I have just visited a specialist maker of racing quadcopters who sells kits through hobby dealers. They want a new five-inch FPV racing quadcopter: the pilot flies it through video goggles. It is a premium kit, so finish and spares count for more than the last saving. They expect 400 a year.

Owners add the propellers, battery, strap and action camera.

- **Supply:** a six-cell pack, 22.2 V nominal, 220 g, with an XT60 plug. It is held by a strap 15 mm wide.
- **Thrust:** 17 N from each motor, in bursts of up to five seconds.
- **Propellers:** up to 130 mm across, 5 mm bore, M5 nut. Blades stay at least 4 mm clear of everything.
- **Mass:** no more than 470 g without the owner's items.
- **Size:** without those items it drops into a case cell of 240 x 220 x 80 mm.
- **Flight camera:** the standard 20 mm wide type with M2 screws. It can be set from level to 45° up.
- **Action camera:** 160 g, on the usual three-prong hinge with an M5 bolt.
- **Loads:** battery and action camera must stay put at 10 g.
- **On board:** radio control, digital video and a satellite position fix, so that a lost craft can be found.

Dealers want common spares to fit: motors on four M3 screws on a 16 mm circle, control boards on 30.5 mm squares with M3, and a video unit on a 25.5 mm square with M2. The motors are to be the maker's own, and an owner must be able to open one for cleaning with hand tools. After a crash, a broken arm must be changed with one hex key and no soldering.

It flies outdoors in dry weather and lands in grass and dust.

The maker has benches for assembly and soldering, printers and a router. Outside suppliers cover machining, casting, moulding, sheet metal, composites, textiles, heat treatment, coating, winding and circuit boards.

# The design

**What the flying asks**

With a craft of about 420 g, a 220 g pack, a 160 g camera and some 20 g of propellers, I fly 0.82 kg, or 8 N. Four motors at 17 N give 68 N, over eight times the weight. Hovering needs only 2 N each, so full thrust really is a matter of bursts.

The propellers set the plan. A 130 mm disc needs 65 mm from its axis, plus 4 mm of air, plus half a nose 36 mm wide over its screw heads. That makes 87 mm a side, or 174 mm, and I set the motors 176 mm apart across the body. Fore and aft only the blades meet each other, and 142 mm leaves 12 mm between discs. A square layout with 176 mm both ways would make each arm 10 mm longer and let it bend about 40% more. The wide X wins.

The battery goes on top. Slung underneath, it would need feet taller than the pack, or it would land first.

**Arms that take the crash**

A one-piece frame is lighter by a few screws, but one broken arm scraps it. I use four loose arms clamped between a bottom and a middle plate, each plate 2.5 mm thick. Two M3 screws, 9 mm apart, hold each arm, and a key in the middle locks the four roots against each other. With its motor off, its two screws out and the other arm screws eased, an arm slides outwards.

Each arm is 5 mm thick, 11 mm wide and 13 mm at the root. The plates grip it 80 mm from the motor's axis. The weakest section is at the outer root screw, at 87 mm, where the hole leaves 9.8 x 5 mm (41 mm³). Full thrust bends it there with at most 17 N x 87 mm = 1.48 N m, or 36 MPa, against some 100 MPa for the laminate. What the hole's edge, repeated bursts and a crash take of that is to be tested.

Plates, arms and key are routed from phenolic laminate. It insulates beside bare solder joints, doesn't screen the antennas and makes a cheap spare. Carbon laminate weighs about the same and is about six times as stiff, and this is the main trade-off of the design. At about 8 GPa the arm tip rises some 3 mm at full thrust. With about 50 g at its end it rings near 55 Hz, which the flight control may feel. If test flights show that, carbon fits the same outlines.

Under each arm's end sits a TPU guard with a foot that holds the arm 15 mm above the ground. At 1,600 a year a simple two-plate mould pays, so the guard has 1.5° draft, a parting line at the arm's underside and a hollow core.

**Motors that open by hand**

Lifting 17 N with a 65 mm radius disc takes about 390 W ideally, and about 650 W with a real propeller. At 30,000 rpm that is 0.21 N m. A direct-drive outrunner with a 22 x 7 mm stator, wound for 1,950 rpm/V, gives 0.0049 N m per ampere, so 46 A yields 0.22 N m. A 2,400 rpm/V winding would need 57 A for the same torque. The margin is thin. The steady rating of 15 A gives about 0.07 N m, or about 6 N of thrust, three times the hover.

- **Bought in:** wound stators, arc magnets and 684 bearings.
- **Bell:** 6061, turned and then milled from both sides. Its spokes leave windows for air, and fourteen small teeth space the magnets.
- **Flux ring:** mild steel, turned, with a 1.3 mm wall to carry the magnets' flux.
- **Base:** 7075. Both bearing seats are turned in one chucking, so they share an axis.
- **Shaft:** stainless 420, pressed into the bell, sliding in the bearings.

Thrust pulls the rotor upwards. A brass washer and an M2.5 screw at the shaft's lower end pass that pull to the lower bearing. The arm has a 7 mm eye below them. With the guard off, the owner undoes that screw through the eye and lifts the rotor out.

**Boards and current**

The speed controller, 43 mm square, lies below the flight controller, 39 mm square. Both float on silicone grommets on four M3 screws at 30.5 mm. Press nuts, two grommet layers and lock nuts add up to 1.5 + 14 + 4 = 19.5 mm, so the bay between middle and top plate is 22 mm high. The video unit sits behind the stack on its own M2 pattern.

Four motors at 15 A draw 60 A, which is what the XT60 is rated for. At full thrust they draw up to 184 A. Plugs and leads sized for that would be heavy, so I size them for the steady current and let them carry the peak for seconds only. The same goes for the MR30 plug on each arm, which is what lets an arm be changed without soldering. The speed controller has no heat spreader and relies on the propellers' wash. All this stays open until I have worked out how hot plugs, leads and controller get in five seconds at full thrust. If that is too hot, the plugs and leads must grow and the controller needs a spreader. A 1,000 µF capacitor is tied down close to its battery joints. There is no fuse: one that blew in flight would drop the craft.

The motor leads run along the arms under cloth tape and loop along the body's side to their pads. The battery leads come down through a notch in the top plate onto a tab of the speed controller, clear of the arm root screws.

**Nose and tail**

Two cheeks of milled 7075, 6 mm thick, join bottom and top plates and hold the camera between them. Their inner faces are 21 mm apart, which leaves 0.5 mm each side of the camera for nylon friction washers. One M2 screw a side is the pivot. A second runs in an arc slot of 6 mm radius, whose ends stop the camera at level and at 45°. Printed side plates would be lighter, but threads in their edges would not last.

Two turned tubes tie the cheeks together and carry the action camera's mount, printed in PA12. At 400 a year I don't want a mould for a shape like that, nor for the tail holder or the antenna clip, which are printed too. Mount and holder are 0.1 mm longer than the posts inside them, so the screws clamp them, and small crush ribs take up the play in their bores.

The position receiver sits in the tail behind the battery, where it sees the sky. The video antenna leans aft above it, which keeps the height at 71 mm. The control antenna lies level under the tail, away from the video antenna.

**Putting it together**

1. Build and balance the motors. Balancing in two planes needs a machine or a supplier, still to be found.
2. Press the nuts into the middle plate and screw the video unit to it. Lay key and arms on the bottom plate, cover them with the middle plate and screw up from below.
3. Add posts, antenna clip, motors and guards, then capacitor and boards, and solder the leads.
4. Build the nose on the bench and screw it on, then add the receiver and the tail.
5. Join the motor plugs, tape the arms and close the top plate with its rubber pad.

A cable tie holds the battery plug on the top plate for transport. The owner cuts it, and must then strap plug and leads down beside the battery, clear of the blades.

**Check against the brief**

- **Mass, 470 g:** met by estimate, at 420 g.
- **Case, 240 x 220 x 80 mm:** met, at 216 x 200 x 71 mm.
- **Thrust, 17 N:** to be tested. I have 0.22 N m against an estimated need of 0.21, and plugs and speed controller run above their steady rating. If the torque falls short, the motor needs a larger stator.
- **Blade clearance, 4 mm:** met at rest, to be tested at full thrust. The nearest things are the upper screw heads on the cheeks, just over 5 mm away at rest; at full thrust the arm's bend brings the blades some 1.3 mm nearer, which leaves about 4 mm. Should it prove less, the arms must be carbon.
- **Battery at 10 g:** met in the top plate. The strap pulls with 22 N midway between posts 52 mm apart, which gives about 14 MPa at the narrowest section, where the laminate bears some 100 MPa. The waist takes the 15 mm strap. Its grip against sliding is to be tested.
- **Action camera at 10 g:** 16 N on the printed prongs, to be tested.
- **Camera angle:** met, level to 45°.
- **Standard plugs, hinge and screw patterns:** met, with an XT60, three prongs for an M5 bolt, M5 propeller studs, motors on M3 at a 16 mm circle, boards on M3 at 30.5 mm and video on M2 at 25.5 mm.
- **Radio control, video and position fix:** all on board; reception to be tested.
- **Arm change:** met. Every screw involved takes a 2 mm key, and the motor unplugs; the arm needs fresh tape.
- **Motor opened by hand:** met, with a 2 mm key for the guard and a 1.5 mm key for the screw in the shaft.
- **Grass and dust:** to be tested. In the motors, only the bearings are shielded from dirt.
- **Price:** not costed.

design.py (build123d, millimetres) builds the pieces and their assembly, and ends with product, the parts list, where each made piece names the folder of its shop programs. Its other words: bodies: what moves as one, the first standing still; joins: how the copies of a body hold; joints: a tree, each at 0 in the pose drawn; holds_by: the pair that keeps a setting, or hand, or load; flexible: thin and springy; stops: copies that meet at the end of a range; cables: drawn only; order: each copy with the way it comes from, and how far; show: about six seconds of the product at work; in_place: wound, tied or threaded where it sits; carries: the load of its use; yearly: how many are made in a year; spec: the ratings, loads, sizes and flows of such a product; drives: what moves each axis; tools: tool points with their payload; balances: it walks, flies, swims or balances; tolerances: datums, sizes and fits that matter, by piece. Part 1 of 2:

FILE: design.py
"""Five-inch FPV quadcopter on a wide-X frame, without propellers and battery. The nose points to +y."""
import math

from build123d import *


# ---- Frame
MOTOR_X, MOTOR_Y = 88, 71
ARM_Z, ARM_T, PLATE_T, BAY = 15, 5, 2.5, 22
BOTTOM_Z = ARM_Z - PLATE_T
DECK_Z = ARM_Z + ARM_T
FLOOR_Z = DECK_Z + PLATE_T
TOP_Z = FLOOR_Z + BAY
ROOF_Z = TOP_Z + PLATE_T
M3_HOLE, M2_HOLE, PRESS_NUT_HOLE = 3.2, 2.2, 4.2
POST_X, POST_Y = 13.5, 26
TAIL_POST_X, TAIL_POST_Y = 10.5, -74.5
POST_D, POST_THREAD = 5, 7.5  # thread depth
STACK = 30.5  # standard 30.5 x 30.5 board pattern
VIDEO_Y, VIDEO_HOLES = -49.5, 25.5  # standard 25.5 x 25.5 pattern
CORNERS = [(1, -1), (1, 1), (-1, -1), (-1, 1)]  # motors 1 to 4

# Outlines are corners (x, y, radius); those of symmetric pieces give the right half
TOP_OUTLINE = [(5.5, 25, 2), (9.5, 35, 3), (9.5, 55.4, 1), (17, 55.4, 2), (17, 44.5, 2), (20.7, 40.5, 3), (20.7, 13, 3), (17, 9, 2),
               (17, -8, 2), (18.7, -11, 2), (18.7, -28.5, 3), (15, -33, 2), (15, -54, 2), (17, -57, 2), (17, -66, 2), (14.5, -69, 2),
               (14.5, -78.5, 3.5), (6.5, -78.5, 3), (4.5, -73, 1.5)]
TOP_WINDOWS = [[(4, 8, 2), (7.5, 4, 2), (7.5, -14, 2), (4, -17, 2)], [(4, -20, 1.5), (4, -30, 1.5)]]
BOTTOM_OUTLINE = [(6, 65.5, 4), (10.5, 74, 3), (10.5, 78.8, 2.5), (17, 78.8, 2.5), (17, 44, 8), (20, 36, 3), (19.5, 11, 3), (16.5, 7, 3),
                  (16.5, -7, 3), (19.5, -11, 3), (19.5, -32, 4), (9, -32, 3), (6, -27.5, 2)]
MIDDLE_OUTLINE = [(6, 27.5, 2), (9, 32, 3), (19.5, 32, 4), (19.5, 11, 3), (16.5, 7, 3), (16.5, -7, 3), (19.5, -11, 3), (19.5, -31, 3),
                  (17, -35, 3), (17, -76, 3), (14, -79, 3)]
CENTRE_WINDOW = [(4, 8, 2), (9, 3, 2), (9, -3, 2), (4, -8, 2)]  # air for the boards
NOSE_WINDOW = [(4, 61, 2), (7, 57, 2), (7, 50, 2)]
VIDEO_WINDOW = [(4, -39, 2), (8.5, -44, 2), (8.5, -55, 2), (4, -60, 2)]
PAD_T, PAD_GROOVE, PAD_GROOVE_DEEP, PAD_PITCH = 2.5, 0.4, 0.3, 1.5  # the pad carries the battery 0.85 above the screw heads
PAD_OUTLINE = [(10, 21, 1), (12.5, 18.5, 1), (12.5, -19.5, 1), (9, -22.5, 3), (9, -29.5, 3), (12.5, -32.5, 1), (12.5, -68, 1.5), (9, -68, 2), (4, -64.5, 8)]
PAD_GROOVES = [(8.5, 3, 18, -18), (1, 8, -34, -63)]  # first x, count, from y, to y

# ---- Arm: x runs outward from the motor's axis
ARM_ANGLE = math.degrees(math.atan2(MOTOR_Y - POST_Y, MOTOR_X - POST_X))
ARM_REACH = math.hypot(MOTOR_Y - POST_Y, MOTOR_X - POST_X)
ARM_W, ROOT_W = 11, 13
ROOT_PITCH, ROOT_END_Y, ROOT_PLAY = 9, 13, 0.1
ROOT_SCREW = (POST_X - ROOT_PITCH * math.cos(math.radians(ARM_ANGLE)), POST_Y - ROOT_PITCH * math.sin(math.radians(ARM_ANGLE)))
ARM_TIP = [(19.8, 2.2, 1.5), (10.5, 10.3, 2), (3, 9.2, 3)]
ARM_SIDE = [*ARM_TIP, (0, 8.3, 3), (-7, 10, 4), (-14, ARM_W / 2, 12), (-48, ARM_W / 2, 50), (-72, ROOT_W / 2, 50)]
ARM_EYE_D = 7  # under the shaft's end
MOTOR_PCD = 16  # standard 16 x 16 motor pattern, M3
KEY_X, KEY_WAIST = 19, [(11, 3), (7, 3)]

# ---- Guard and foot: z = 0 is the arm's underside
GUARD_PLAY, GUARD_DRAFT = 0.15, 1.5
GUARD_RIM = [(21.8, 3, 2.5), (11, 12.3, 3.5), (5, 11.4, 0.6)]
GUARD_SOLE = [*GUARD_RIM[:2], (1, 10.8, 1.5)]
GUARD_WAIST, GUARD_WAIST_Z = [(21.6, 2.7, 2.5), (11, 10.8, 3.5), (1.5, 9.6, 1.5)], -5
GUARD_CHIN, GUARD_CHIN_Z = [(20.2, 2.2, 1.5), (11, 4.5, 3.5), (4, 3.6, 1.5)], -10.5
FOOT_SIDE = [(-8.3, 0, 0), (-8, -ARM_Z, 1.5), (13, -ARM_Z, 10), (19.6, -10.5, 3), (20.5, 0, 0)]
FOOT_TOP_W, FOOT_W = 4.8, 3.2
GUARD_FLOOR, GUARD_CBORE = 2, 6.2
GUARD_CORE = [(0, [(18.8, 1.8, 1), (10.6, 9.6, 0.8)]), (-5, [(18.4, 1.6, 1), (10.8, 8.4, 0.8)]),
              (-8.5, [(17.6, 1.2, 0.8), (11.2, 4.2, 0.6)])]  # hollow under the arm's tip

# ---- Motor, 2207: z = 0 is the arm's top
BELL_D, BELL_TOP, BELL_RIM, BELL_CHAMFER, SPOKE_CHAMFER = 27.4, 18, 15, 0.7, 0.25
BELL_ROOF, BELL_INNER_D, HUB_D, WINDOW_DEEP = 16.1, 23, 8, 2.1
SPOKES, BELL_POSE = 5, [-78, 62, -105, 85]
BELL_SLOT = [(4.3, 2.2, 1.9), (11.6, 1.55, 1.1)]
BELL_FORK = [(5.9, 0, 1.1), (10.7, 4.9, 0.8), (11.9, 0, 6), (10.7, -4.9, 0.8)]
RING_Z, RING_BORE, RING_PRESS, BOND = 6.3, 24.8, 0.06, 0.04  # the wall carries the magnets' flux under 1.7 T
POLES, MAGNET_ARC, AIR_GAP = 14, 21, 0.15
STATOR_D, STATOR_H, STATOR_Z, SLOTS = 22, 7, 6.6, 12
SPIGOT_D, SPIGOT_Z = RING_BORE + RING_PRESS, STATOR_Z + STATOR_H  # the magnets stop on the end of the spigot
COMB_H, COMB_PLAY = 1, 0.3  # teeth on the spigot space the magnets; play in degrees
COMB_Z = SPIGOT_Z - COMB_H
YOKE_D, TOOTH_W, SHOE_T, SLOT_MOUTH = 13.6, 2.4, 0.8, 1.4  # teeth and yoke carry the magnets' flux without saturating
COIL = [(7, 3.5, 1.2), (10, 5, 1.7)]  # radius, width, overhang
BASE_T, LUG_D, BASE_HUB_D = 3.2, 5, 13.4
TUBE_D, STATOR_SEAT_D, BASE_WAIST_D = 11, 12.4, 8
BEARING_BORE, BEARING_D, BEARING_W, BEARING_RING = 4, 9, 4, 5.6  # 684
BEARING_Z, BALL_D, BALL_PCD = [2, 10], 1.6, 6.5
BEARING_SEAT, JOURNAL_D = BEARING_D - 0.01, BEARING_BORE - 0.01  # N7 and g6: the outer rings are pressed in, the shaft slides through the inner ones
TUBE_TOP = BEARING_Z[1] + BEARING_W
COLLAR_D, COLLAR_T, COLLAR_STEP, SEAT_D, SEAT_PRESS = 7, 1, 0.2, 5.2, 0.025  # the collar takes the nut's pull; its step meets the inner ring only
END_FLOAT, END_THREAD, END_THREAD_DEEP = 0.1, 2.5, 5.5  # the washer is clamped on the shaft's end, not through the balls
SHAFT_END, HUB_Z = BEARING_Z[0] - END_FLOAT, TUBE_TOP + COLLAR_T
STUD_D, SHAFT_TOP, STUD_THREAD_Z = 5, 33, 22  # M5 propeller stud; its thread runs out inside the propeller's hub
SHAFT_BORE, TIP_BORE_DEEP, END_BORE_DEEP = 2.05, 5, 8  # the shaft is solid where it bends most
LEAD_IN, EDGE = 0.3, 0.15
SHIM_D, SHIM_T = 5.6, 0.4
NUT_Z, NUT_H, NUT_FLANGE, NUT_AF, NUT_CURL_D = 27.6, 6, 10.6, 8, 5.9

# ---- Motor leads and MR30 plugs, along the arm
PLUG_X, PLUG_L, PLUG_W, PLUG_H, PLUG_COVER, PLUG_PITCH = -58, 12, 11.5, 4.6, 6.5, 3.5
LEAD_D, LEAD_PITCH = 1.8, 1.9
TAPE_FROM, TAPE_TO, TAPE_T = -45, -29, 0.25
SLEEVE_X, SLEEVE_L, SLEEVE_Z, SLEEVE_SLOPE = -16, 10, 2.9, 8

# ---- Nose: outlines are (y, z, radius)
CHEEK_X, CHEEK_T, CHEEK_RELIEF, CHEEK_CHAMFER = 10.5, 6, 1.5, 0.5
CHEEK_OUTLINE = [(46, ARM_Z, 0.8), (78.8, ARM_Z, 0.8), (78.8, 19, 1.2), (72.8, 19, 1.6), (72.8, 33, 12), (69, 42.5, 2), (62, 48, 1.5), (56.8, 48, 0.8),
                 (56.8, TOP_Z, 1.6), (45, TOP_Z, 1.5), (41, 35, 4), (41, 30, 4), (46, 24, 4)]
CHEEK_WINDOWS = [[(54.5, 33, 1.6), (69, 33, 1.6), (66, 40, 1.6), (54.5, 40, 1.6)], [(60, 18.5, 1.6), (69, 18.5, 1.6), (69, 28, 1.6)]]
CHEEK_BAR = [(66, 21.5, 1.6), (78, 21.5, 0), (78, 41, 0), (66, 41, 1.6)]  # where the inner face is relieved
CHEEK_TOP_SCREW, CHEEK_FOOT_SCREWS, CHEEK_THREAD = 50.5, [50, 75.8], 6.5
CROSS_TUBES = [(60, 45.2), (45, 33)]
CAMERA_Y, CAMERA_Z, CAMERA_TILT, CAMERA_RANGE = 62, 28.3, 27, 45
CAMERA_W, CAMERA_H, CAMERA_BACK, CAMERA_NOSE, BEZEL_D, BEZEL_L, LENS_D = 20, 19, 10, 8, 22.6, 5, 7.6  # standard 20 mm camera
CAMERA_PIN, CAMERA_RECESS_D, CAMERA_RECESS, CAMERA_SWING = 6, 5, 3, 13.55  # second screw, its recess and the room to tilt
HINGE_Y, HINGE_Z, PRONG_R = 45, 54, 6  # a bolt head or thumb screw of up to 12 across clears the top plate and its screws
PRONG_MID, PRONG_GAP, HINGE_HOLE, CAMERA_FINGER_R = 2.9, 3.3, 5.3, 7.5  # standard action camera fork, M5
MOUNT_W, PRONG_LEFT, PRONG_EDGE, MOUNT_BOSS_D, SLIP = 18.6, 8.3, 0.5, 7, 0.3
NIP, RIB_R, RIB_ANGLES = 0.1, 0.5, (90, 210, 330)  # a print is NIP longer than its posts, so the screws clamp it, and its crush ribs are NIP tight
MOUNT_SIDE = [(39.5, HINGE_Z, 0), (39.5, 36, 3), (42, 29.3, 3), (49, 29.3, 0), (63.8, 40, 0), (63.8, 47.3, 3), (49, 57, 0)]
MOUNT_SILL_Z, HINGE_RANGE = 49.2, 45  # floor of the fork's gaps in front; how far an action camera leans back
HINGE_NUT_AF, HINGE_NUT_DEEP = 8.3, 2.5

# ---- Tail
TAIL_W, SLEEVE_D = 27, 8.4
TAIL_SIDE = [(TAIL_POST_Y, 30, 0), (TAIL_POST_Y, TOP_Z - SLIP, 0), (-79, TOP_Z - SLIP, 0), (-81.5, 50.5, 1), (-84, 50.5, 1), (-92, 41.6, 1),
             (-113.2, 32.2, 1.2), (-108.2, 21, 1.2), (-87, 30, 3)]
TAIL_BEVEL, TAIL_END, TAIL_END_R = (5.2, 7), 12.5, 3.5
TAIL_ROOM = [(TAIL_POST_Y + 1, 29, 0), (TAIL_POST_Y + 1, 42, 0), (-80.5, 42, 0), (-87.5, 36.5, 0), (-87.5, 29, 0)]  # way for the leads
TAIL_ROOM_W, GPS_WAY_X, GPS_WAY_W, GPS_WAY_H = 12, 2.6, 6.4, 3.6  # the way passes a four-pole JST-SH plug, 5 x 2.8
GPS_Y, GPS_Z, GPS_SLOPE = -101.3, 36.3, 24  # middle of the patch's face
GPS_W, GPS_PATCH_T, GPS_BOARD_T, GPS_SILVER, GPS_CORNER = 18, 4, 2.3, 15.2, 1.5
LIPS, LIP_W, LIP_T = [(0, 6), (180, 6), (270, 4)], 0.9, 0.9  # right, left and rear: angle and length
FINGER_T, FINGER_GAP = 1.1, 0.9  # nylon doesn't stretch as TPU does, so the catches stand on slit fingers
ROD_Y, ROD_Z, ROD_RISE = -88.3, 45.8, 56  # where the rod antenna leaves the holder
ROD_STEPS = [(3.2, -0.4, 4), (4.6, 4, 13), (2.9, 13, 30)]  # diameter, from, to
FERRULE_D, ROD_FOOT, ROD_BARB, COLLET_ROOT, COLLET_TOP, COAX_WAY_D = 4, -6.5, 0.35, -5.5, 1.2, 3.2
SOCKET_X, SOCKET_Y, SOCKET_Z, SOCKET_D, SOCKET_BORE, SOCKET_SLOPE = 10, -89.2, 44.7, 6, 3.4, 48  # empty sockets for two more antennas
TEE_Y, TEE_Z, TEE_SPAN, TEE_D, TEE_SLEEVE, TEE_SLEEVE_D = -80.6, 14, 58.5, 2.8, 36, 4.2
TEE_NECK_D, TEE_CAP = 2, 8
TEE_FEED, TEE_FEED_RISE = 5, 30  # the feed points aft and up
CLIP_T, CLIP_X, CLIP_W, CLIP_D, CLIP_MOUTH, CLIP_NECK = 2, 11, 5, 7, 3.5, 2.6

# ---- Electrics
BOARD_T, BOARD_HOLE, ESC_W, FC_W, BOARD_R = 1.6, 4, 43, 39, 3
GROMMET_D, GROMMET_LOW, GROMMET_H, PRESS_NUT_H = 6, 3, 7, 1.5
STACK_Z = FLOOR_Z + PRESS_NUT_H
ESC_Z = STACK_Z + GROMMET_LOW
FC_Z = ESC_Z + GROMMET_H
PHASE_PAD_X, PHASE_PAD_Y, PHASE_HOLE = 19.6, [2, 6, 10], 1.6
TAB_W, TAB_Y, TAB_R = 20, 34.5, 1  # a tab carries the battery's joints past the root screws, over the notch in the middle plate
BATTERY_PAD_X, BATTERY_PAD_Y, BATTERY_HOLE = 3.6, 30.5, 3.4
CAP_PAD_X, CAP_PAD_Y, CAP_HOLE = 8.3, [29.3, 32.5], 1.1  # plus, minus
HARNESS_X, VIDEO_SOCKET_X, SOCKET_BACK = -5, 6, 3.4  # JST-SH sockets on the rear edges
SERIAL_X, SERIAL_Y = 15, -8  # upright JST-SH sockets: GPS right, receiver left
CAP_D, CAP_L, CAP_Y, CAP_PITCH, CAP_LEG_D = 12.5, 20, 40, 5, 1.4
VIDEO_W, VIDEO_H = 33, 13
RECEIVER, RECEIVER_Y = (11, 13, 3), -73  # on the middle plate, between the tail posts
TIE_W, TIE_T, TIE_HEAD = 2.5, 0.9, (4.2, 4.4, 3.4)  # strap and head of a 2.5 mm cable tie

# ---- Battery plug: standard XT60, male, with its cover
XT_W, XT_H, XT_L, XT_BEVEL, XT_WALL, XT_DEEP, XT_PITCH, XT_PIN = 15.6, 8.2, 14.5, 2.6, 0.9, 8, 7.2, 3.5
XT_COVER_L, XT_COVER_END, XT_Y, BATTERY_LEAD_D = 11, (13.6, 6), -45.2, 4.5
XT_SEAM_X, XT_SEAM_W = 4, 0.4
XT_TILT = math.degrees(math.atan((XT_H - XT_COVER_END[1]) / 2 / XT_COVER_L))
TIE_Y = -35.7

UP = (Align.CENTER, Align.CENTER, Align.MIN)
DOWN = (Align.CENTER, Align.CENTER, Align.MAX)


def outline(corners):
    """A face through corners (x, y, radius)."""
    if sum(a[0] * b[1] - a[1] * b[0] for a, b in zip(corners, corners[1:] + corners[:1])) < 0:
        corners = corners[::-1]
    with BuildSketch() as face:
        Polygon(*[c[:2] for c in corners], align=None)
        for x, y, radius in corners:
            if radius:
                fillet(face.vertices().sort_by_distance((x, y, 0))[0], radius)
    return face.sketch


def about_y(half):
    return outline(half + [(-x, y, r) for x, y, r in reversed(half)])


def about_x(half):
    return outline(half + [(x, -y, r) for x, y, r in reversed(half)])


def pair(x, y):
    return [(x, y), (-x, y)]


def four(x, y):
    return [(sx * x, sy * y) for sx, sy in CORNERS]


def turned(points):
    """The half section (radius, z) of a round piece, ready to revolve about z."""
    return Plane.XZ * outline([(r, z, 0) for r, z in points])


POSTS = four(POST_X, POST_Y) + pair(TAIL_POST_X, TAIL_POST_Y)
STACK_SCREWS = four(STACK / 2, STACK / 2)
ROOT_SCREWS = four(*ROOT_SCREW)
VIDEO_SCREWS = [(x, VIDEO_Y + y) for x, y in four(VIDEO_HOLES / 2, VIDEO_HOLES / 2)]
FOOT_SCREWS = [p for y in CHEEK_FOOT_SCREWS for p in pair(POST_X, y)]
TOP_SCREWS = POSTS + pair(POST_X, CHEEK_TOP_SCREW)
LUG = MOTOR_PCD / 2 * math.cos(math.radians(45))
MOTOR_SCREWS = four(LUG, LUG)
TIE_SLOTS = [(0, CAP_Y + side * (CAP_D + TIE_T) / 2) for side in (-1, 1)]


def arm_place(sx, sy, z=DECK_Z):
    """Origin on a motor's axis, x outward along its arm."""
    return Location((sx * MOTOR_X, sy * MOTOR_Y, z), (0, 0, sy * (ARM_ANGLE if sx > 0 else 180 - ARM_ANGLE)))


def root_edge(x, side, play=0.0):
    """y of the front right arm's front (1) or rear (-1) edge at x."""
    a = math.radians(ARM_ANGLE)
    return POST_Y + (x - POST_X) * math.tan(a) + side * (ROOT_W / 2 + play) / math.cos(a)


ROOT_HEEL_X = POST_X + (ROOT_END_Y - root_edge(POST_X, -1)) / math.tan(math.radians(ARM_ANGLE))


# ======================================================================= frame
def make_arm():
    root = [(ROOT_HEEL_X, ROOT_END_Y, 2), (ROOT_PLAY / 2, ROOT_END_Y, 1), (ROOT_PLAY / 2, root_edge(ROOT_PLAY / 2, 1), 1)]
    root = [(*tuple((arm_place(1, 1).inverse() * Pos(x, y)).position)[:2], r) for x, y, r in root]
    with BuildPart() as arm:
        with BuildSketch():
            add(outline(ARM_SIDE + root[::-1] + [(x, -y, r) for x, y, r in reversed(ARM_SIDE)]))
        extrude(amount=ARM_T)
        with Locations(*MOTOR_SCREWS, (-ARM_REACH, 0), (-ARM_REACH - ROOT_PITCH, 0)):
            Hole(M3_HOLE / 2)
        Hole(ARM_EYE_D / 2)
    return arm.part


def make_arm_key():  # locks the four roots against each other
    (lobe, lobe_r), (waist, waist_r) = KEY_WAIST
    quarter = [(ROOT_HEEL_X, ROOT_END_Y - ROOT_PLAY, 2.1), (KEY_X, root_edge(KEY_X, -1, ROOT_PLAY), 1.5), (KEY_X, lobe, lobe_r), (KEY_X - 3, waist, waist_r)]
    with BuildPart() as key:
        with BuildSketch():
            add(about_y(quarter + [(x, -y, r) for x, y, r in reversed(quarter)]))
            add(about_y(CENTRE_WINDOW), mode=Mode.SUBTRACT)
        extrude(amount=ARM_T)
        with Locations(*STACK_SCREWS):
            Hole(M3_HOLE / 2)
    return key.part


def make_bottom_plate():
    with BuildPart() as plate:
        with BuildSketch():
            add(about_y(BOTTOM_OUTLINE))
            for window in (CENTRE_WINDOW, NOSE_WINDOW):
                add(about_y(window), mode=Mode.SUBTRACT)
            with Locations(*TIE_SLOTS):
                SlotOverall(2 * TIE_W + 1, TIE_W, mode=Mode.SUBTRACT)
        extrude(amount=PLATE_T)
        with Locations(*POSTS[:4], *ROOT_SCREWS, *STACK_SCREWS, *FOOT_SCREWS):
            Hole(M3_HOLE / 2)
    return plate.part


def make_middle_plate():
    with BuildPart() as plate:
        with BuildSketch():
            add(about_y(MIDDLE_OUTLINE))
            for window in (CENTRE_WINDOW, VIDEO_WINDOW):
                add(about_y(window), mode=Mode.SUBTRACT)
        extrude(amount=PLATE_T)
        with Locations(*POSTS):
            Hole(M3_HOLE / 2)
        with Locations(*ROOT_SCREWS, *STACK_SCREWS):
            Hole(PRESS_NUT_HOLE / 2)
        with Locations(*VIDEO_SCREWS):
            Hole(M2_HOLE / 2)
    return plate.part


def make_top_plate():
    with BuildPart() as plate:
        with BuildSketch():
            add(about_y(TOP_OUTLINE))
            for window in TOP_WINDOWS:
                add(about_y(window), mode=Mode.SUBTRACT)
        extrude(amount=PLATE_T)
        with Locations(*TOP_SCREWS):
            Hole(M3_HOLE / 2)
    return plate.part


def pad_grooves():
    """Each groove of the battery pad: x, from y, to y."""
    return [(side * (x + k * PAD_PITCH), y0, y1) for x, count, y0, y1 in PAD_GROOVES for side in (-1, 1) for k in range(count)]


def make_battery_pad():
    with BuildPart() as pad:
        with BuildSketch():
            add(about_y(PAD_OUTLINE))
            for window in TOP_WINDOWS:
                add(about_y(window), mode=Mode.SUBTRACT)
        extrude(amount=PAD_T)
        with BuildSketch(Plane.XY.offset(PAD_T)):
            for x, y0, y1 in pad_grooves():
                with Locations((x, (y0 + y1) / 2)):
                    Rectangle(PAD_GROOVE, y0 - y1)
        extrude(amount=-PAD_GROOVE_DEEP, mode=Mode.SUBTRACT)
    return pad.part


def post(length):
    with BuildPart() as tube:
        Cylinder(POST_D / 2, length, align=UP)
        chamfer(tube.edges().filter_by(GeomType.CIRCLE), LEAD_IN)
        Hole(2.5 / 2)
        with Locations(Plane.XY, Plane((0, 0, length), z_dir=(0, 0, -1))):
            Cylinder(3 / 2, POST_THREAD, align=UP, mode=Mode.SUBTRACT)  # M3
    return tube.part


def make_standoff():
    return post(BAY)


def make_cross_tube():
    return post(2 * CHEEK_X)


def make_guard():
    pocket = offset(about_x(ARM_SIDE[:5]), GUARD_PLAY)
    with BuildPart() as guard:
        extrude(about_x(GUARD_RIM), ARM_T, taper=GUARD_DRAFT)
        extrude(pocket, ARM_T, taper=-GUARD_DRAFT, mode=Mode.SUBTRACT)
        loft([about_x(GUARD_SOLE), Pos(Z=GUARD_WAIST_Z) * about_x(GUARD_WAIST), Pos(Z=GUARD_CHIN_Z) * about_x(GUARD_CHIN)], ruled=True)
        with BuildPart() as foot:
            extrude(Plane.XZ * outline(FOOT_SIDE), FOOT_TOP_W, both=True)
            extrude(Plane.YZ * about_y([(FOOT_TOP_W / 2, 0, 0), (FOOT_W / 2, -ARM_Z, 0)]), 30, both=True, mode=Mode.INTERSECT)
        loft([Pos(Z=z) * about_x(half) for z, half in GUARD_CORE], ruled=True, mode=Mode.SUBTRACT)
        with Locations(*MOTOR_SCREWS[:2]):
            Hole(M3_HOLE / 2 + 0.1, ARM_T)
        with BuildSketch(Plane.XY.offset(-GUARD_FLOOR)):
            with Locations(*MOTOR_SCREWS[:2]):
                Circle(GUARD_CBORE / 2)
        extrude(amount=GUARD_CHIN_Z, taper=-GUARD_DRAFT, mode=Mode.SUBTRACT)
    return guard.part


# ======================================================================= motor
def base_flange():
    with BuildSketch() as flange:
        Circle(BASE_HUB_D / 2)
        with PolarLocations(MOTOR_PCD / 4, 4, 45):
            SlotCenterToCenter(MOTOR_PCD / 2, LUG_D)
        fillet([v for v in flange.vertices() if abs(math.hypot(v.X, v.Y) - BASE_HUB_D / 2) < 0.01 and abs(v.Y) > 0.01], 2.1)
    return flange.sketch


def base_section():
    bore, waist, tube = BEARING_SEAT / 2, BASE_WAIST_D / 2, TUBE_D / 2 - BOND / 2
    low = BEARING_Z[0] + BEARING_W
    return [(bore + LEAD_IN, 0), (STATOR_SEAT_D / 2, 0), (STATOR_SEAT_D / 2, STATOR_Z), (tube, STATOR_Z), (tube, TUBE_TOP - LEAD_IN), (tube - LEAD_IN, TUBE_TOP),
            (bore + LEAD_IN, TUBE_TOP), (bore, TUBE_TOP - LEAD_IN), (bore, BEARING_Z[1]), (waist, BEARING_Z[1]), (waist, low), (bore, low), (bore, LEAD_IN)]


def make_motor_base():
    with BuildPart() as base:
        extrude(base_flange(), BASE_T)
        Hole(TUBE_D / 2)
        revolve(turned(base_section()), Axis.Z)
        with Locations(*MOTOR_SCREWS):
            Hole(3 / 2)  # M3
    return base.part


def make_stator_core():  # a bonded stack of 0.2 mm laminations
    with BuildPart() as core:
        with BuildSketch():
            Circle(STATOR_D / 2)
            Circle(STATOR_D / 2 - SHOE_T, mode=Mode.SUBTRACT)
            with PolarLocations(STATOR_D / 2, SLOTS, 180 / SLOTS):
                Rectangle(4 * SHOE_T, SLOT_MOUTH, mode=Mode.SUBTRACT)
            with PolarLocations((STATOR_D - SHOE_T) / 4, SLOTS):
                Rectangle((STATOR_D - SHOE_T) / 2, TOOTH_W)
            Circle(YOKE_D / 2)
            Circle(TUBE_D / 2, mode=Mode.SUBTRACT)
        extrude(amount=STATOR_H)
    return core.part


def make_stator_winding():  # twelve coils of enamelled wire as one solid
    with BuildPart() as coil:
        for radius, width, overhang in COIL:
            with BuildSketch(Plane.YZ.offset(radius)):
                with Locations((0, STATOR_H / 2)):
                    RectangleRounded(width, STATOR_H + 2 * overhang, width * 0.35)
        loft()
        Box(STATOR_D, TOOTH_W, STATOR_H, align=UP, mode=Mode.SUBTRACT)
    with BuildPart() as winding:
        with PolarLocations(0, SLOTS):
            add(coil.part)
        inner = COIL[0][0] + 0.3
        revolve(turned([(inner, -0.3), (inner + 0.8, -0.3), (inner + 0.8, -1), (inner, -1)]), Axis.Z)
    return winding.part


def bell_windows():
    with BuildSketch() as windows:
        with PolarLocations(0, SPOKES):
            add(about_x(BELL_SLOT))
        with PolarLocations(0, SPOKES, 180 / SPOKES):
            add(outline(BELL_FORK))
    return windows.sketch


def bell_section():
    rim, spigot, seat = BELL_D / 2, SPIGOT_D / 2, SEAT_D / 2
    return [(seat, BELL_TOP), (rim - BELL_CHAMFER, BELL_TOP), (rim, BELL_TOP - BELL_CHAMFER), (rim, BELL_RIM), (spigot, BELL_RIM), (spigot, COMB_Z + LEAD_IN),
            (spigot - LEAD_IN, COMB_Z), (BELL_INNER_D / 2, COMB_Z), (BELL_INNER_D / 2, BELL_ROOF), (HUB_D / 2, BELL_ROOF), (HUB_D / 2, HUB_Z),
            (seat + EDGE, HUB_Z), (seat, HUB_Z + EDGE)]


def magnet_seat():
    """The gap between two teeth of the spigot, about the x axis; it runs out on both sides."""
    slope = math.tan(math.radians(MAGNET_ARC + COMB_PLAY) / 2)
    return about_x([(x, x * slope, 0) for x in (BELL_INNER_D / 2 - 2, SPIGOT_D / 2 + 2)])


def make_bell():
    with BuildPart() as bell:
        revolve(turned(bell_section()), Axis.Z)
        extrude(Pos(Z=BELL_TOP) * bell_windows(), -WINDOW_DEEP, mode=Mode.SUBTRACT)
        top = bell.faces().sort_by(Axis.Z)[-1]
        chamfer([edge for window in top.inner_wires() if len(window.edges()) > 1 for edge in window.edges()], SPOKE_CHAMFER)
        with BuildSketch(Plane.XY.offset(COMB_Z)):
            with PolarLocations(0, POLES, MAGNET_ARC / 2):
                add(magnet_seat())
        extrude(amount=COMB_H, mode=Mode.SUBTRACT)
    return bell.part


def make_flux_ring():
    with BuildPart() as ring:
        with BuildSketch(Plane.XY.offset(RING_Z)):
            Circle(BELL_D / 2)
            Circle(RING_BORE / 2, mode=Mode.SUBTRACT)
        extrude(amount=BELL_RIM - RING_Z)
    return ring.part


def make_magnet():  # north and south face inward by turns
    inner, outer = STATOR_D / 2 + AIR_GAP, (RING_BORE - BOND) / 2
    with BuildPart() as magnet:
        revolve(turned([(inner, 0), (outer, 0), (outer, STATOR_H), (inner, STATOR_H)]), Axis.Z, MAGNET_ARC)
    return magnet.part


def shaft_lower():
    """Journal and collar, from the lower end up."""
    journal, step, collar = JOURNAL_D / 2, BEARING_RING / 2, COLLAR_D / 2
    return [(journal - EDGE, SHAFT_END), (journal, SHAFT_END + EDGE), (journal, TUBE_TOP), (step, TUBE_TOP), (step, TUBE_TOP + COLLAR_STEP),
            (collar, TUBE_TOP + COLLAR_STEP), (collar, HUB_Z)]


def shaft_upper():
    """The bell's seat and the stud, from the collar up."""
    seat, stud, seat_top = (SEAT_D + SEAT_PRESS) / 2, STUD_D / 2, BELL_TOP - 0.1
    return [(seat, HUB_Z), (seat, seat_top - LEAD_IN), (stud, seat_top), (stud, SHAFT_TOP - 0.5), (stud - 0.5, SHAFT_TOP)]


def make_shaft():
    with BuildPart() as shaft:
        revolve(turned([(0, SHAFT_END), *shaft_lower(), *shaft_upper(), (0, SHAFT_TOP)]), Axis.Z)
        bore, point = SHAFT_BORE / 2, SHAFT_BORE / 2 * math.tan(math.radians(20))
        for end, way, deep in ((SHAFT_TOP, -1, TIP_BORE_DEEP), (SHAFT_END, 1, END_BORE_DEEP)):
            revolve(turned([(0, end), (bore, end), (bore, end + way * (deep - point)), (0, end + way * deep)]), Axis.Z, mode=Mode.SUBTRACT)
        with Locations((0, 0, SHAFT_END)):
            Cylinder(END_THREAD / 2, END_THREAD_DEEP, align=UP, mode=Mode.SUBTRACT)  # M2.5
    return shaft.part


def ring(outer, bore, height):
    with BuildPart() as part:
        Cylinder(outer / 2, height, align=UP)
        Hole(bore / 2)
    return part.part


def make_bearing_inner():
    with BuildPart() as inner:
        add(ring(BEARING_RING, BEARING_BORE, BEARING_W))
        chamfer(inner.edges().filter_by(GeomType.CIRCLE).group_by(SortBy.RADIUS)[0], EDGE)
        with Locations((0, 0, BEARING_W / 2)):
            Torus(BALL_PCD / 2, BALL_D / 2 + 0.02, mode=Mode.SUBTRACT)  # raceway
    return inner.part


def make_bearing_outer():
    with BuildPart() as outer:
        Cylinder(BEARING_D / 2, BEARING_W, align=UP)
        chamfer(outer.edges().filter_by(GeomType.CIRCLE), EDGE)
        Hole(BEARING_RING / 2 + 0.1)
        with Locations(Plane.XY, Plane((0, 0, BEARING_W), z_dir=(0, 0, -1))):
            Cylinder(BASE_WAIST_D / 2 - 0.1, 0.3, align=UP, mode=Mode.SUBTRACT)  # the shields lie below the ring's faces
        with Locations((0, 0, BEARING_W / 2)):
            Torus(BALL_PCD / 2, BALL_D / 2)  # the row of balls as one ring
    return outer.part


def make_shaft_washer():
    return ring(SHIM_D, END_THREAD + 0.1, SHIM_T)


def make_propeller_nut():
    with BuildPart() as nut:
        with BuildSketch():
            RegularPolygon(NUT_AF / 2, 6, major_radius=False)
        extrude(amount=NUT_H - 1.6)
        revolve(turned([(0, 0), (4.7, 0), (4.7, NUT_H - 2.1), (NUT_AF / 2 - 0.1, NUT_H - 1.6), (0, NUT_H - 1.6)]), Axis.Z, mode=Mode.INTERSECT)
        revolve(turned([(0, 0), (NUT_FLANGE / 2, 0), (NUT_FLANGE / 2, 0.7), (NUT_AF / 2 - 0.2, 1.4), (NUT_AF / 2 - 0.2, NUT_H), (0, NUT_H)]), Axis.Z)
        fillet(nut.edges().group_by(Axis.Z)[-1], 0.7)
        with Locations((0, 0, NUT_H)):
            CounterBoreHole(STUD_D / 2, NUT_CURL_D / 2, 0.4)  # the nylon ring lies under the curled rim
    return nut.part


# ======================================================================= motor plugs and leads
def make_motor_plug():  # a mated MR30 pair
    with BuildPart() as plug:
        with BuildSketch(Plane.YZ):
            RectangleRounded(PLUG_W, PLUG_H, 1.6)
        extrude(amount=PLUG_L / 2, both=True)
        with BuildSketch(Plane.YZ.offset(1.5 - PLUG_L / 2)):  # the seam between its halves
            RectangleRounded(PLUG_W + 1, PLUG_H + 1, 2)
            RectangleRounded(PLUG_W - 0.6, PLUG_H - 0.6, 1.3, mode=Mode.SUBTRACT)
        extrude(amount=0.3, mode=Mode.SUBTRACT)
    return plug.part


def make_plug_cover():
    with BuildPart() as cover:
        with BuildSketch(Plane.YZ.offset(PLUG_L / 2)):
            RectangleRounded(PLUG_W, PLUG_H, 1.2)
        extrude(amount=PLUG_COVER)
        fillet(cover.faces().sort_by(Axis.X)[-1].edges(), 0.6)
        with Locations(Plane.YZ.offset(PLUG_L / 2 + PLUG_COVER)):
            with GridLocations(PLUG_PITCH, 1, 3, 1):
                Hole(LEAD_D / 2 + 0.25, PLUG_COVER)
    return cover.part


def make_arm_tape():
    """Cloth tape round the arm and its three leads; z = 0 is the arm's top."""
    def section(x, crown, high, grow):
        w = ARM_W / 2 + grow
        return Plane.YZ.offset(x) * about_y([(crown + grow, high + grow, 0.9 + grow), (w, grow / 2, 0), (w, -ARM_T - grow, 0)])
    ends = [(TAPE_FROM, PLUG_PITCH + 1.3, (PLUG_H + LEAD_D) / 2), (TAPE_TO, LEAD_PITCH + 1.3, LEAD_D + 0.2)]
    with BuildPart() as tape:
        loft([section(*end, TAPE_T) for end in ends])
        loft([section(*end, 0) for end in ends], mode=Mode.SUBTRACT)
    return tape.part


def make_lead_sleeve():
    with BuildPart() as sleeve:
        with BuildSketch(Plane.YZ):
            SlotCenterToCenter(2 * LEAD_PITCH, LEAD_D + 0.9)
            SlotCenterToCenter(2 * LEAD_PITCH, LEAD_D + 0.2, mode=Mode.SUBTRACT)
        extrude(amount=SLEEVE_L / 2, both=True)
    return sleeve.part


# ======================================================================= nose
def camera_slot(width):
    """The arc in which the camera's second screw runs, in (y, z)."""
    with BuildSketch() as slot:
        SlotArc(CenterArc((CAMERA_Y, CAMERA_Z), CAMERA_PIN, 180, CAMERA_RANGE, mode=Mode.PRIVATE), width)
    return slot.sketch


def make_cheek_right():
    inside, outside = Plane.YZ.offset(CHEEK_X), Plane.YZ.offset(CHEEK_X + CHEEK_T)
    with BuildPart() as cheek:
        extrude(inside * outline(CHEEK_OUTLINE), CHEEK_T)
        chamfer(cheek.faces().sort_by(Axis.X)[-1].edges(), CHEEK_CHAMFER)
        extrude(inside * outline(CHEEK_BAR), CHEEK_RELIEF, mode=Mode.SUBTRACT)
        for window in CHEEK_WINDOWS:
            extrude(inside * outline(window), CHEEK_T, mode=Mode.SUBTRACT)
        extrude(inside * camera_slot(M2_HOLE), CHEEK_T, mode=Mode.SUBTRACT)
        extrude(outside * camera_slot(CAMERA_RECESS_D), -CAMERA_RECESS, mode=Mode.SUBTRACT)
        with Locations(outside):
            with Locations((CAMERA_Y, CAMERA_Z)):
                CounterBoreHole(M2_HOLE / 2, CAMERA_RECESS_D / 2, CAMERA_RECESS)
            with Locations(*CROSS_TUBES):
                Hole(M3_HOLE / 2)
        with Locations((POST_X, CHEEK_TOP_SCREW, TOP_Z)):
            Cylinder(3 / 2, CHEEK_THREAD, align=DOWN, mode=Mode.SUBTRACT)  # M3
            Cylinder(2.5 / 2, CHEEK_THREAD + 1.5, align=DOWN, mode=Mode.SUBTRACT)
        with Locations(*[(POST_X, y, ARM_Z) for y in CHEEK_FOOT_SCREWS]):
            Cylinder(3 / 2, CHEEK_THREAD, align=UP, mode=Mode.SUBTRACT)  # M3
            Cylinder(2.5 / 2, CHEEK_THREAD + 1.5, align=UP, mode=Mode.SUBTRACT)
    return cheek.part


def make_cheek_left():
    right = make_cheek_right()
    with BuildPart() as cheek:
        mirror(right, Plane.YZ)
    return cheek.part


def ribbed_bore():
    """The section of a printed bore that grips a post on three crush ribs."""
    with BuildSketch() as bore:
        Circle((POST_D + SLIP) / 2)
        for angle in RIB_ANGLES:
            with PolarLocations((POST_D - NIP) / 2 + RIB_R, 1, angle):
                Circle(RIB_R, mode=Mode.SUBTRACT)
    return bore.sketch


def make_action_mount():
    with BuildPart() as mount:
        with BuildSketch(Plane.YZ):
            add(outline(MOUNT_SIDE))
            with Locations((HINGE_Y, HINGE_Z)):
                Circle(PRONG_R)
        extrude(amount=MOUNT_W / 2, both=True)
        with BuildSketch(Plane.YZ):  # bosses that the cheeks clamp
            with Locations(*CROSS_TUBES):
                Circle(MOUNT_BOSS_D / 2)
        extrude(amount=CHEEK_X + NIP / 2, both=True)
        with BuildSketch(Plane.YZ):
            with Locations(*CROSS_TUBES):
                add(ribbed_bore())
        extrude(amount=MOUNT_W, both=True, mode=Mode.SUBTRACT)
        with Locations(Plane.YZ):
            with Locations((CAMERA_Y, CAMERA_Z)):
                Hole(CAMERA_SWING)
            with Locations((HINGE_Y, HINGE_Z)):
                Hole(HINGE_HOLE / 2)
        with BuildSketch(Plane.YZ, mode=Mode.PRIVATE) as finger:  # room for the camera's two fingers
            with Locations((HINGE_Y, HINGE_Z)):
                Circle(room := CAMERA_FINGER_R + 0.4)
                Rectangle(2 * room, 2 * room, rotation=HINGE_RANGE, align=(Align.CENTER, Align.MIN))
            with Locations((HINGE_Y, MOUNT_SILL_Z)):
                Rectangle(3 * room, 2 * room, align=(Align.MIN, Align.MIN))
        for x in (PRONG_MID / 2, -PRONG_MID / 2 - PRONG_GAP, -PRONG_LEFT - PRONG_GAP):  # the left prong is the thinner one
            extrude(Pos(X=x) * finger.sketch, PRONG_GAP, mode=Mode.SUBTRACT)
        with BuildSketch(Plane.YZ.offset(MOUNT_W / 2)):
            with Locations((HINGE_Y, HINGE_Z)):
                RegularPolygon(HINGE_NUT_AF / 2, 6, major_radius=False)
        extrude(amount=-HINGE_NUT_DEEP, mode=Mode.SUBTRACT)
        fillet(mount.edges().filter_by(GeomType.CIRCLE).filter_by(lambda arc: math.isclose(arc.radius, PRONG_R)), PRONG_EDGE)
    return mount.part


def make_camera():
    """It looks along +y and tilts about x."""
    front, neck = Plane.XZ.offset(-CAMERA_NOSE), CAMERA_NOSE - BEZEL_L
    with BuildPart() as camera:
        with BuildSketch(front):
            Circle(BEZEL_D / 2)
        extrude(amount=BEZEL_L)
        chamfer(camera.edges().group_by(Axis.Y)[-1], 1.4)
        Box(CAMERA_W, 2 * BEZEL_D, 2 * BEZEL_D, mode=Mode.INTERSECT)
        extrude(Plane.YZ * about_x([(neck, CAMERA_H / 2, 0), (2.5 - CAMERA_BACK, CAMERA_H / 2, 1), (-CAMERA_BACK, CAMERA_H / 2 - 2.5, 1)]), CAMERA_W / 2, both=True)
        with BuildSketch(front):
            Circle(CAMERA_W / 2 - 0.7)
            Rectangle(CAMERA_W, 16.5, mode=Mode.INTERSECT)
        extrude(amount=0.5, mode=Mode.SUBTRACT)
        with BuildSketch(front):
            Circle(LENS_D / 2)
        extrude(amount=2.5, mode=Mode.SUBTRACT)
        for side in (-1, 1):
            with Locations(*[Plane((side * CAMERA_W / 2, y, 0), z_dir=(side, 0, 0)) for y in (0, -CAMERA_PIN)]):
                Hole(2 / 2, 3.5)  # M2
    return camera.part


def make_camera_lens():
    with BuildPart() as lens:
        with BuildSketch(Plane.XZ.offset(2.5 - CAMERA_NOSE)):
            Circle(LENS_D / 2 - 0.8)
        extrude(amount=-2)
        fillet(lens.edges().group_by(Axis.Y)[-1], 1.6)
    return lens.part


# ======================================================================= tail
GPS_PLACE = Location((0, GPS_Y, GPS_Z), (GPS_SLOPE, 0, 0))
ROD_PLACE = Location((0, ROD_Y, ROD_Z), (90 - ROD_RISE, 0, 0))
TEE_PLACE = Location((0, TEE_Y, TEE_Z), (-TEE_FEED_RISE, 0, 0))
GPS_DEEP = GPS_PATCH_T + GPS_BOARD_T


def make_tail_holder():
    gps, edge, (bevel_x, bevel_z) = Plane(GPS_PLACE), TAIL_W / 2, TAIL_BEVEL
    keel, wall = -GPS_DEEP - 5.3, GPS_W / 2 + SLIP
    bore, barb, catch = (FERRULE_D + SLIP) / 2, FERRULE_D / 2 - ROD_BARB, ROD_STEPS[0][1] + 0.1
    with BuildPart() as collet:
        revolve(turned([(bore, COLLET_ROOT), (bore + FINGER_T, COLLET_ROOT), (bore + FINGER_T, COLLET_TOP), (bore, COLLET_TOP), (barb, catch + 0.7),
                        (barb, catch + 0.4), (bore, catch)]), Axis.Z)
        with PolarLocations(0, 2, angular_range=180):
            Box(2 * FERRULE_D, FINGER_GAP, -2 * COLLET_ROOT, mode=Mode.SUBTRACT)
    with BuildPart() as holder:
        extrude(Plane.YZ * outline(TAIL_SIDE), edge, both=True)
        for side in (-1, 1):  # the tray's lower edges are bevelled
            bevel = [(side * edge, keel + bevel_z, 0), (side * (edge - bevel_x), keel, 0), (side * (edge - bevel_x), keel - 9, 0), (side * edge, keel - 9, 0)]
            extrude(GPS_PLACE * (Plane.XZ * outline(bevel)), GPS_W - 3, both=True, mode=Mode.SUBTRACT)
        with BuildSketch(gps):  # and its rear corners round
            with Locations((0, -TAIL_END)):
                RectangleRounded(TAIL_W, 2 * TAIL_W, TAIL_END_R, align=(Align.CENTER, Align.MIN))
        extrude(amount=TAIL_W, both=True, mode=Mode.INTERSECT)
        with Locations(*[(x, y, FLOOR_Z + BAY / 2) for x, y in POSTS[4:]]):  # sleeves that the plates clamp
            Cylinder(SLEEVE_D / 2, BAY + NIP)
        with BuildSketch(Plane.XY.offset(DECK_Z)):
            with Locations(*POSTS[4:]):
                add(ribbed_bore())
        extrude(amount=ROOF_Z - DECK_Z, mode=Mode.SUBTRACT)
        for x in (-SOCKET_X, SOCKET_X):
            face = Plane(Location((x, SOCKET_Y, SOCKET_Z), (SOCKET_SLOPE, 0, 0)))
            with BuildSketch(face):
                with Locations((0, 2.2)):
                    SlotCenterToCenter(4.4, SOCKET_D, rotation=90)
            extrude(amount=1, both=True)
            with BuildSketch(face.offset(1)):
                Circle(SOCKET_BORE / 2)
                with Locations((0, 5)):
                    Rectangle(SOCKET_BORE - 1.2, 10)
            extrude(amount=-3.5, mode=Mode.SUBTRACT)
        with Locations(ROD_PLACE):  # four fingers close over the antenna's ferrule
            Cylinder(bore + FINGER_T + FINGER_GAP, -2 * COLLET_ROOT, mode=Mode.SUBTRACT)
            Cylinder(bore, -2 * ROD_FOOT, mode=Mode.SUBTRACT)
            Hole(COAX_WAY_D / 2, -2 * ROD_FOOT)
            add(collet.part)
        extrude(Plane.YZ * outline(TAIL_ROOM), TAIL_ROOM_W / 2, both=True, mode=Mode.SUBTRACT)
        with BuildSketch(gps.offset(-GPS_DEEP)):
            RectangleRounded(2 * wall, 2 * wall, 1)
            for angle, length in LIPS:
                Rectangle(wall + FINGER_T + FINGER_GAP, length + 2 * FINGER_GAP, rotation=angle, align=(Align.MIN, Align.CENTER))
        extrude(amount=GPS_DEEP + 2, mode=Mode.SUBTRACT)
        lip = [(0, -GPS_DEEP), (0, -SLIP / 2), (-LIP_W, (LIP_W - SLIP) / 2), (-LIP_W, 2 * SLIP), (0, 2 * SLIP + LIP_T), (FINGER_T, 2 * SLIP + LIP_T), (FINGER_T, -GPS_DEEP)]
        for angle, length in LIPS:  # lips with a lead-in hold the GPS; their sloping undersides take up the play
            extrude(GPS_PLACE * Rot(Z=angle) * (Plane.XZ * outline([(wall + x, z, 0) for x, z in lip])), length / 2, both=True)
        # the GPS lead's way runs level from the pocket's floor, under the roots of the antenna's fingers
        with BuildSketch(Plane(GPS_PLACE * Location((GPS_WAY_X, wall, -GPS_DEEP), (-90 - GPS_SLOPE, 0, 0)))):
            RectangleRounded(GPS_WAY_W, GPS_WAY_H, 0.5, align=(Align.CENTER, Align.MAX))
        extrude(amount=GPS_W / 3, both=True, mode=Mode.SUBTRACT)
    return holder.part


def make_antenna_clip():
    bore = (TEE_SLEEVE_D - NIP) / 2  # the jaws stay sprung on the antenna's sleeve
    with BuildPart() as clip:
        with BuildSketch(Plane.XY.offset(DECK_Z)):
            with Locations((0, TAIL_POST_Y)):
                SlotCenterToCenter(2 * TAIL_POST_X, CLIP_D)
            with Locations(*pair(CLIP_X, TAIL_POST_Y)):
                Rectangle(CLIP_W, TAIL_POST_Y - TEE_Y + CLIP_NECK / 2, align=(Align.CENTER, Align.MAX))
            with Locations(*POSTS[4:]):
                Circle(M3_HOLE / 2 + 0.1, mode=Mode.SUBTRACT)
        extrude(amount=-CLIP_T)
        with BuildSketch(Plane.YZ, mode=Mode.PRIVATE) as jaw:
            with Locations((TEE_Y, TEE_Z)):
                Rectangle(CLIP_NECK, DECK_Z - TEE_Z, align=(Align.CENTER, Align.MIN))
                Circle(bore + FINGER_T)
                Circle(bore, mode=Mode.SUBTRACT)
                add(about_y([(CLIP_MOUTH / 2, 0, 0), (CLIP_MOUTH / 2, -1.7, 0), (CLIP_MOUTH / 2 + 1, -CLIP_D / 2, 0)]), mode=Mode.SUBTRACT)
        for x in (-CLIP_X, CLIP_X):
            extrude(Pos(X=x) * jaw.sketch, CLIP_W / 2, both=True)
    return clip.part


def make_gps_patch():
    with BuildPart() as patch:
        with BuildSketch():
            RectangleRounded(GPS_W, GPS_W, 1.8)
        extrude(amount=-GPS_PATCH_T)
        with BuildSketch():
            silver = Rectangle(GPS_SILVER, GPS_SILVER)
            chamfer([corner for corner in silver.vertices() if corner.X * corner.Y > 0], GPS_CORNER)  # two cut corners polarise it
        extrude(amount=0.1)
        with Locations((0, 1.7)):
            Cylinder(1.2, 0.5, align=UP)  # feed pin
    return patch.part


def make_gps_board():
    with BuildPart() as board:
        with BuildSketch(Plane.XY.offset(-GPS_PATCH_T)):
            RectangleRounded(GPS_W, GPS_W, 1)
        extrude(amount=-0.8)
        with Locations((0, 0, -GPS_DEEP)):
            Box(GPS_W - 3, GPS_W - 2, GPS_BOARD_T - 0.8, align=UP)  # shield
    return board.part


def make_rod_antenna():
    (stem, catch, neck), (balun, _, shoulder), (whip, _, tip) = ROD_STEPS
    ferrule = [(0, ROD_FOOT), (FERRULE_D / 2 - 0.5, ROD_FOOT), (FERRULE_D / 2, ROD_FOOT + 0.5), (FERRULE_D / 2, catch), (stem / 2, catch)]
    with BuildPart() as rod:
        revolve(turned([*ferrule, (stem / 2, neck - 1), (balun / 2, neck), (balun / 2, shoulder - 1),
                        (whip / 2, shoulder + 0.5), (whip / 2, tip - LEAD_IN), (whip / 2 - LEAD_IN, tip), (0, tip)]), Axis.Z)
    return rod.part


def make_tee_antenna():
    with BuildPart() as tee:
        half = [(TEE_SLEEVE / 2, TEE_SLEEVE_D / 2, 0.4), (TEE_SLEEVE / 2, TEE_NECK_D / 2, 0), (TEE_SPAN / 2 - TEE_CAP - 1, TEE_NECK_D / 2, 0),
                (TEE_SPAN / 2 - TEE_CAP, TEE_D / 2, 0), (TEE_SPAN / 2, TEE_D / 2, 1.2), (TEE_SPAN / 2, 0, 0)]
        revolve(about_y(half), Axis.X)
        Cylinder(TEE_D / 2, TEE_FEED, rotation=(90, 0, 0), align=UP)  # feed
    return tee.part


# ======================================================================= electrics
def board_outline(width, tab=False):
    tongue = [(TAB_W / 2, TAB_Y, TAB_R), (TAB_W / 2, width / 2, TAB_R)] if tab else []
    return about_y([*tongue, (width / 2, width / 2, BOARD_R), (width / 2, -width / 2, BOARD_R)])


def board(shape, wire_holes=()):
    with BuildPart() as pcb:
        extrude(shape, BOARD_T)
        with Locations(*STACK_SCREWS):
            Hole(BOARD_HOLE / 2)
        for places, d in wire_holes:
            with Locations(*places):
                Hole(d / 2)
    return pcb.part

def make_speed_controller():
    return board(board_outline(ESC_W, tab=True), [([p for y in PHASE_PAD_Y for p in four(PHASE_PAD_X, y)], PHASE_HOLE), (pair(BATTERY_PAD_X, BATTERY_PAD_Y), BATTERY_HOLE),
                                                  ([(CAP_PAD_X, y) for y in CAP_PAD_Y], CAP_HOLE)])


def make_flight_controller():
    return board(board_outline(FC_W))


def make_grommet():
    outer, neck, bore, top = GROMMET_D / 2, BOARD_HOLE / 2, 3 / 2 + 0.05, GROMMET_LOW + BOARD_T
    with BuildPart() as grommet:
        revolve(turned([(bore, 0), (outer, 0), (outer, GROMMET_LOW), (neck, GROMMET_LOW), (neck, top), (outer, top), (outer - 0.4, GROMMET_H), (bore, GROMMET_H)]), Axis.Z)
    return grommet.part


def make_capacitor():
    with BuildPart() as can:
        Cylinder(CAP_D / 2, CAP_L, rotation=(0, 90, 0))
        fillet(can.edges().filter_by(GeomType.CIRCLE), 0.8)
        with Locations(Location((CAP_L / 2 - 3, 0, 0), (0, 90, 0))):
            Torus(CAP_D / 2 + 0.3, 0.8, mode=Mode.SUBTRACT)  # crimp bead
    return can.part


def make_video_unit():
    with BuildPart() as unit:
        with BuildSketch():
            RectangleRounded(VIDEO_W, VIDEO_W, 2.5)
        extrude(amount=VIDEO_H)
        chamfer(unit.edges().group_by(Axis.Z)[-1], 0.6)
        with Locations((0, 0, VIDEO_H)):
            with GridLocations(3, 1, 7, 1):
                Box(1.5, VIDEO_W - 8, 2, mode=Mode.SUBTRACT)  # cooling grooves
        with Locations(*four(VIDEO_HOLES / 2, VIDEO_HOLES / 2)):
            Cylinder(2 / 2, 4.5, align=UP, mode=Mode.SUBTRACT)  # M2
    return unit.part


def make_receiver():
    with BuildPart() as receiver:
        Box(*RECEIVER, align=UP)
        fillet(receiver.edges().filter_by(Axis.Y), 1)
    return receiver.part


def xt_section(width, height, bevel):
    """The keyed outline: its bevelled side is minus."""
    return Plane.XZ * about_x([(-width / 2, height / 2, 0.5), (width / 2 - bevel, height / 2, 0.8), (width / 2, height / 2 - bevel, 0.8)])


def make_battery_plug():
    """Its mouth faces -y."""
    with BuildPart() as plug:
        extrude(xt_section(XT_W, XT_H, XT_BEVEL - 0.8), XT_L, dir=(0, -1, 0))
        extrude(Pos(Y=-XT_L) * xt_section(XT_W - 2 * XT_WALL, XT_H - 2 * XT_WALL, XT_BEVEL - 0.6), XT_DEEP, dir=(0, 1, 0), mode=Mode.SUBTRACT)
        with Locations(*[(0, XT_DEEP / 2 - XT_L, side * (XT_H / 2 - XT_WALL)) for side in (-1, 1)]):
            Box(1.2, XT_DEEP, 1)  # guide ribs
        with Locations(*[Location((x, 0, 0), (90, 0, 0)) for x, _ in pair(XT_PITCH / 2, 0)]):
            Hole(XT_PIN / 2)
    return plug.part


def make_battery_pin():
    with BuildPart() as pin:
        Cylinder(XT_PIN / 2, XT_L - 1, align=UP)
        fillet(pin.edges().group_by(Axis.Z)[-1], 0.6)
        with Locations((0, 0, XT_L - 1)):
            Hole(0.9, 5)
            Box(0.4, XT_PIN, 10, mode=Mode.SUBTRACT)  # spring slit
    return pin.part


def make_battery_plug_cover():
    with BuildPart() as cover:
        for y, (width, height) in ((0, (XT_W, XT_H)), (XT_COVER_L, XT_COVER_END)):
            with BuildSketch(Plane.XZ.offset(-y)):
                RectangleRounded(width, height, 1.2)
        loft()
        with Locations(*[Location((x, 0, 0), (90, 0, 0)) for x, _ in pair(XT_PITCH / 2, 0)]):
            Hole(BATTERY_LEAD_D / 2 + 0.2)
        with Locations(Location((XT_SEAM_X, 0, XT_H / 2), (-XT_TILT, 0, 0))):  # the seam of its latch
            Box(XT_SEAM_W, XT_COVER_L / 2, 2 * XT_SEAM_W, align=(Align.CENTER, Align.MIN, Align.CENTER), mode=Mode.SUBTRACT)
    return cover.part


def cable_tie(loop, head):
    """A tie drawn closed round the face loop, which lies in XY; head is where its ratchet stands."""
    with BuildPart() as tie:
        with BuildSketch():
            add(offset(loop, TIE_T, mode=Mode.PRIVATE))
        extrude(amount=TIE_W / 2, both=True)
        with Locations(head):
            Box(TIE_HEAD[2], TIE_HEAD[0], TIE_HEAD[1], align=(Align.MIN, Align.CENTER, Align.CENTER))
        extrude(loop, TIE_HEAD[1], both=True, mode=Mode.SUBTRACT)
    return tie.part


def make_plug_tie():
    waist, along = TOP_OUTLINE[11][0], XT_COVER_L - (TIE_Y - TIE_W / 2 - XT_Y)
    crown = ROOF_Z + PAD_T + XT_COVER_END[1] + along * (XT_H - XT_COVER_END[1]) / XT_COVER_L
    loop = about_y([(XT_COVER_END[0] / 2, crown, 0.8), (waist, ROOF_Z + 1, 0.8), (waist, TOP_Z, 0)])
    return cable_tie(loop, Location((-waist, ROOF_Z - 0.5, 0), (0, 0, 180)))


def make_capacitor_tie():
    loop = about_y([(CAP_D / 2, ARM_Z + CAP_D, CAP_D / 2 - 0.01), (CAP_D / 2, ARM_Z, 0), (CAP_D / 2 - 0.7, BOTTOM_Z, 0)])
    return cable_tie(loop, Location((0, BOTTOM_Z, 0), (0, 0, -90)))


# ======================================================================= standard parts
def screw(d, length, head_d, head_h, key, dome):
    with BuildPart() as part:
        crown = [(head_d / 2, 0.25, 0), (head_d * 0.36, head_h, head_h * 0.7)] if dome else [(head_d / 2, head_h, 0.2)]
        revolve(Plane.XZ * outline([(0, -length, 0), (d * 0.38, -length, 0), (d / 2, d * 0.12 - length, 0), (d / 2, 0, 0), (head_d / 2, 0, 0), *crown, (0, head_h, 0)]), Axis.Z)
        with BuildSketch(Plane.XY.offset(head_h)):
            RegularPolygon(key / 2, 6, major_radius=False)
        extrude(amount=-0.65 * head_h, mode=Mode.SUBTRACT)
    return part.part


def make_button_screw(length):  # ISO 7380 M3
    return screw(3, length, 5.7, 1.65, 2, True)


def make_end_screw():  # ISO 7380 M2.5 x 4
    return screw(END_THREAD, 4, 4.7, 1.4, 1.5, True)


def make_cap_screw():  # ISO 4762 M2 x 6
    return screw(2, 6, 3.8, 2, 1.5, False)


def make_press_nut():
    with BuildPart() as nut:
        Cylinder(6.3 / 2, PRESS_NUT_H, align=UP)
        Cylinder(PRESS_NUT_HOLE / 2, 0.9, align=DOWN)
        Hole(3 / 2)
    return nut.part


def make_stack_nut():  # ISO 10511 M3
    with BuildPart() as nut:
        with BuildSketch():
            RegularPolygon(5.5 / 2, 6, major_radius=False)
        extrude(amount=2.4)
        Cylinder(5.2 / 2, 4, align=UP)
        fillet(nut.edges().group_by(Axis.Z)[-1], 0.4)
        Hole(3 / 2)
    return nut.part


def make_friction_washer():
    return ring(5, M2_HOLE, CHEEK_X - CAMERA_W / 2)


# ======================================================================= places
ARMS = [arm_place(sx, sy) for sx, sy in CORNERS]
ROTORS = [Location((sx * MOTOR_X, sy * MOTOR_Y, DECK_Z), (0, 0, angle)) for (sx, sy), angle in zip(CORNERS, BELL_POSE)]
CAMERA_PLACE = Location((0, CAMERA_Y, CAMERA_Z), (CAMERA_TILT, 0, 0))
XT_PLACE = Location((0, XT_Y, ROOF_Z + PAD_T + XT_H / 2 * math.cos(math.radians(XT_TILT))), (-XT_TILT, 0, 0))
SLEEVE_PLACE = Location((SLEEVE_X, 0, SLEEVE_Z), (0, -SLEEVE_SLOPE, 0))
OVER = Rot(180, 0, 0)


def below(places, z):
    return [Pos(x, y, z) * OVER for x, y in places]


def sideways(x, y=0, z=0):
    """On a face at x, looking outward."""
    return Location((x, y, z), (0, math.copysign(90, x), 0))


def camera_sides(x):
    return [CAMERA_PLACE * sideways(side * x, y) for y in (0, -CAMERA_PIN) for side in (1, -1)]


if __name__ == "__main__":
    arm, guard, standoff, cross_tube = make_arm(), make_guard(), make_standoff(), make_cross_tube()
    base, core, winding, bell, flux_ring = make_motor_base(), make_stator_core(), make_stator_winding(), make_bell(), make_flux_ring()
    magnet, shaft, inner, outer = make_magnet(), make_shaft(), make_bearing_inner(), make_bearing_outer()
    shaft_washer, end_screw, propeller_nut = make_shaft_washer(), make_end_screw(), make_propeller_nut()
    plug, cover, tape, sleeve, pin = make_motor_plug(), make_plug_cover(), make_arm_tape(), make_lead_sleeve(), make_battery_pin()
    grommet, press_nut, stack_nut, cap_screw, washer = make_grommet(), make_press_nut(), make_stack_nut(), make_cap_screw(), make_friction_washer()
    m3 = {length: make_button_screw(length) for length in (6, 8, 10, 12, 16, 30)}
    assembly = Compound(children=[
        Pos(Z=BOTTOM_Z) * make_bottom_plate(),  # Bottom plate-1
        Pos(Z=DECK_Z) * make_middle_plate(),  # Middle plate-1
        Pos(Z=TOP_Z) * make_top_plate(),  # Top plate-1
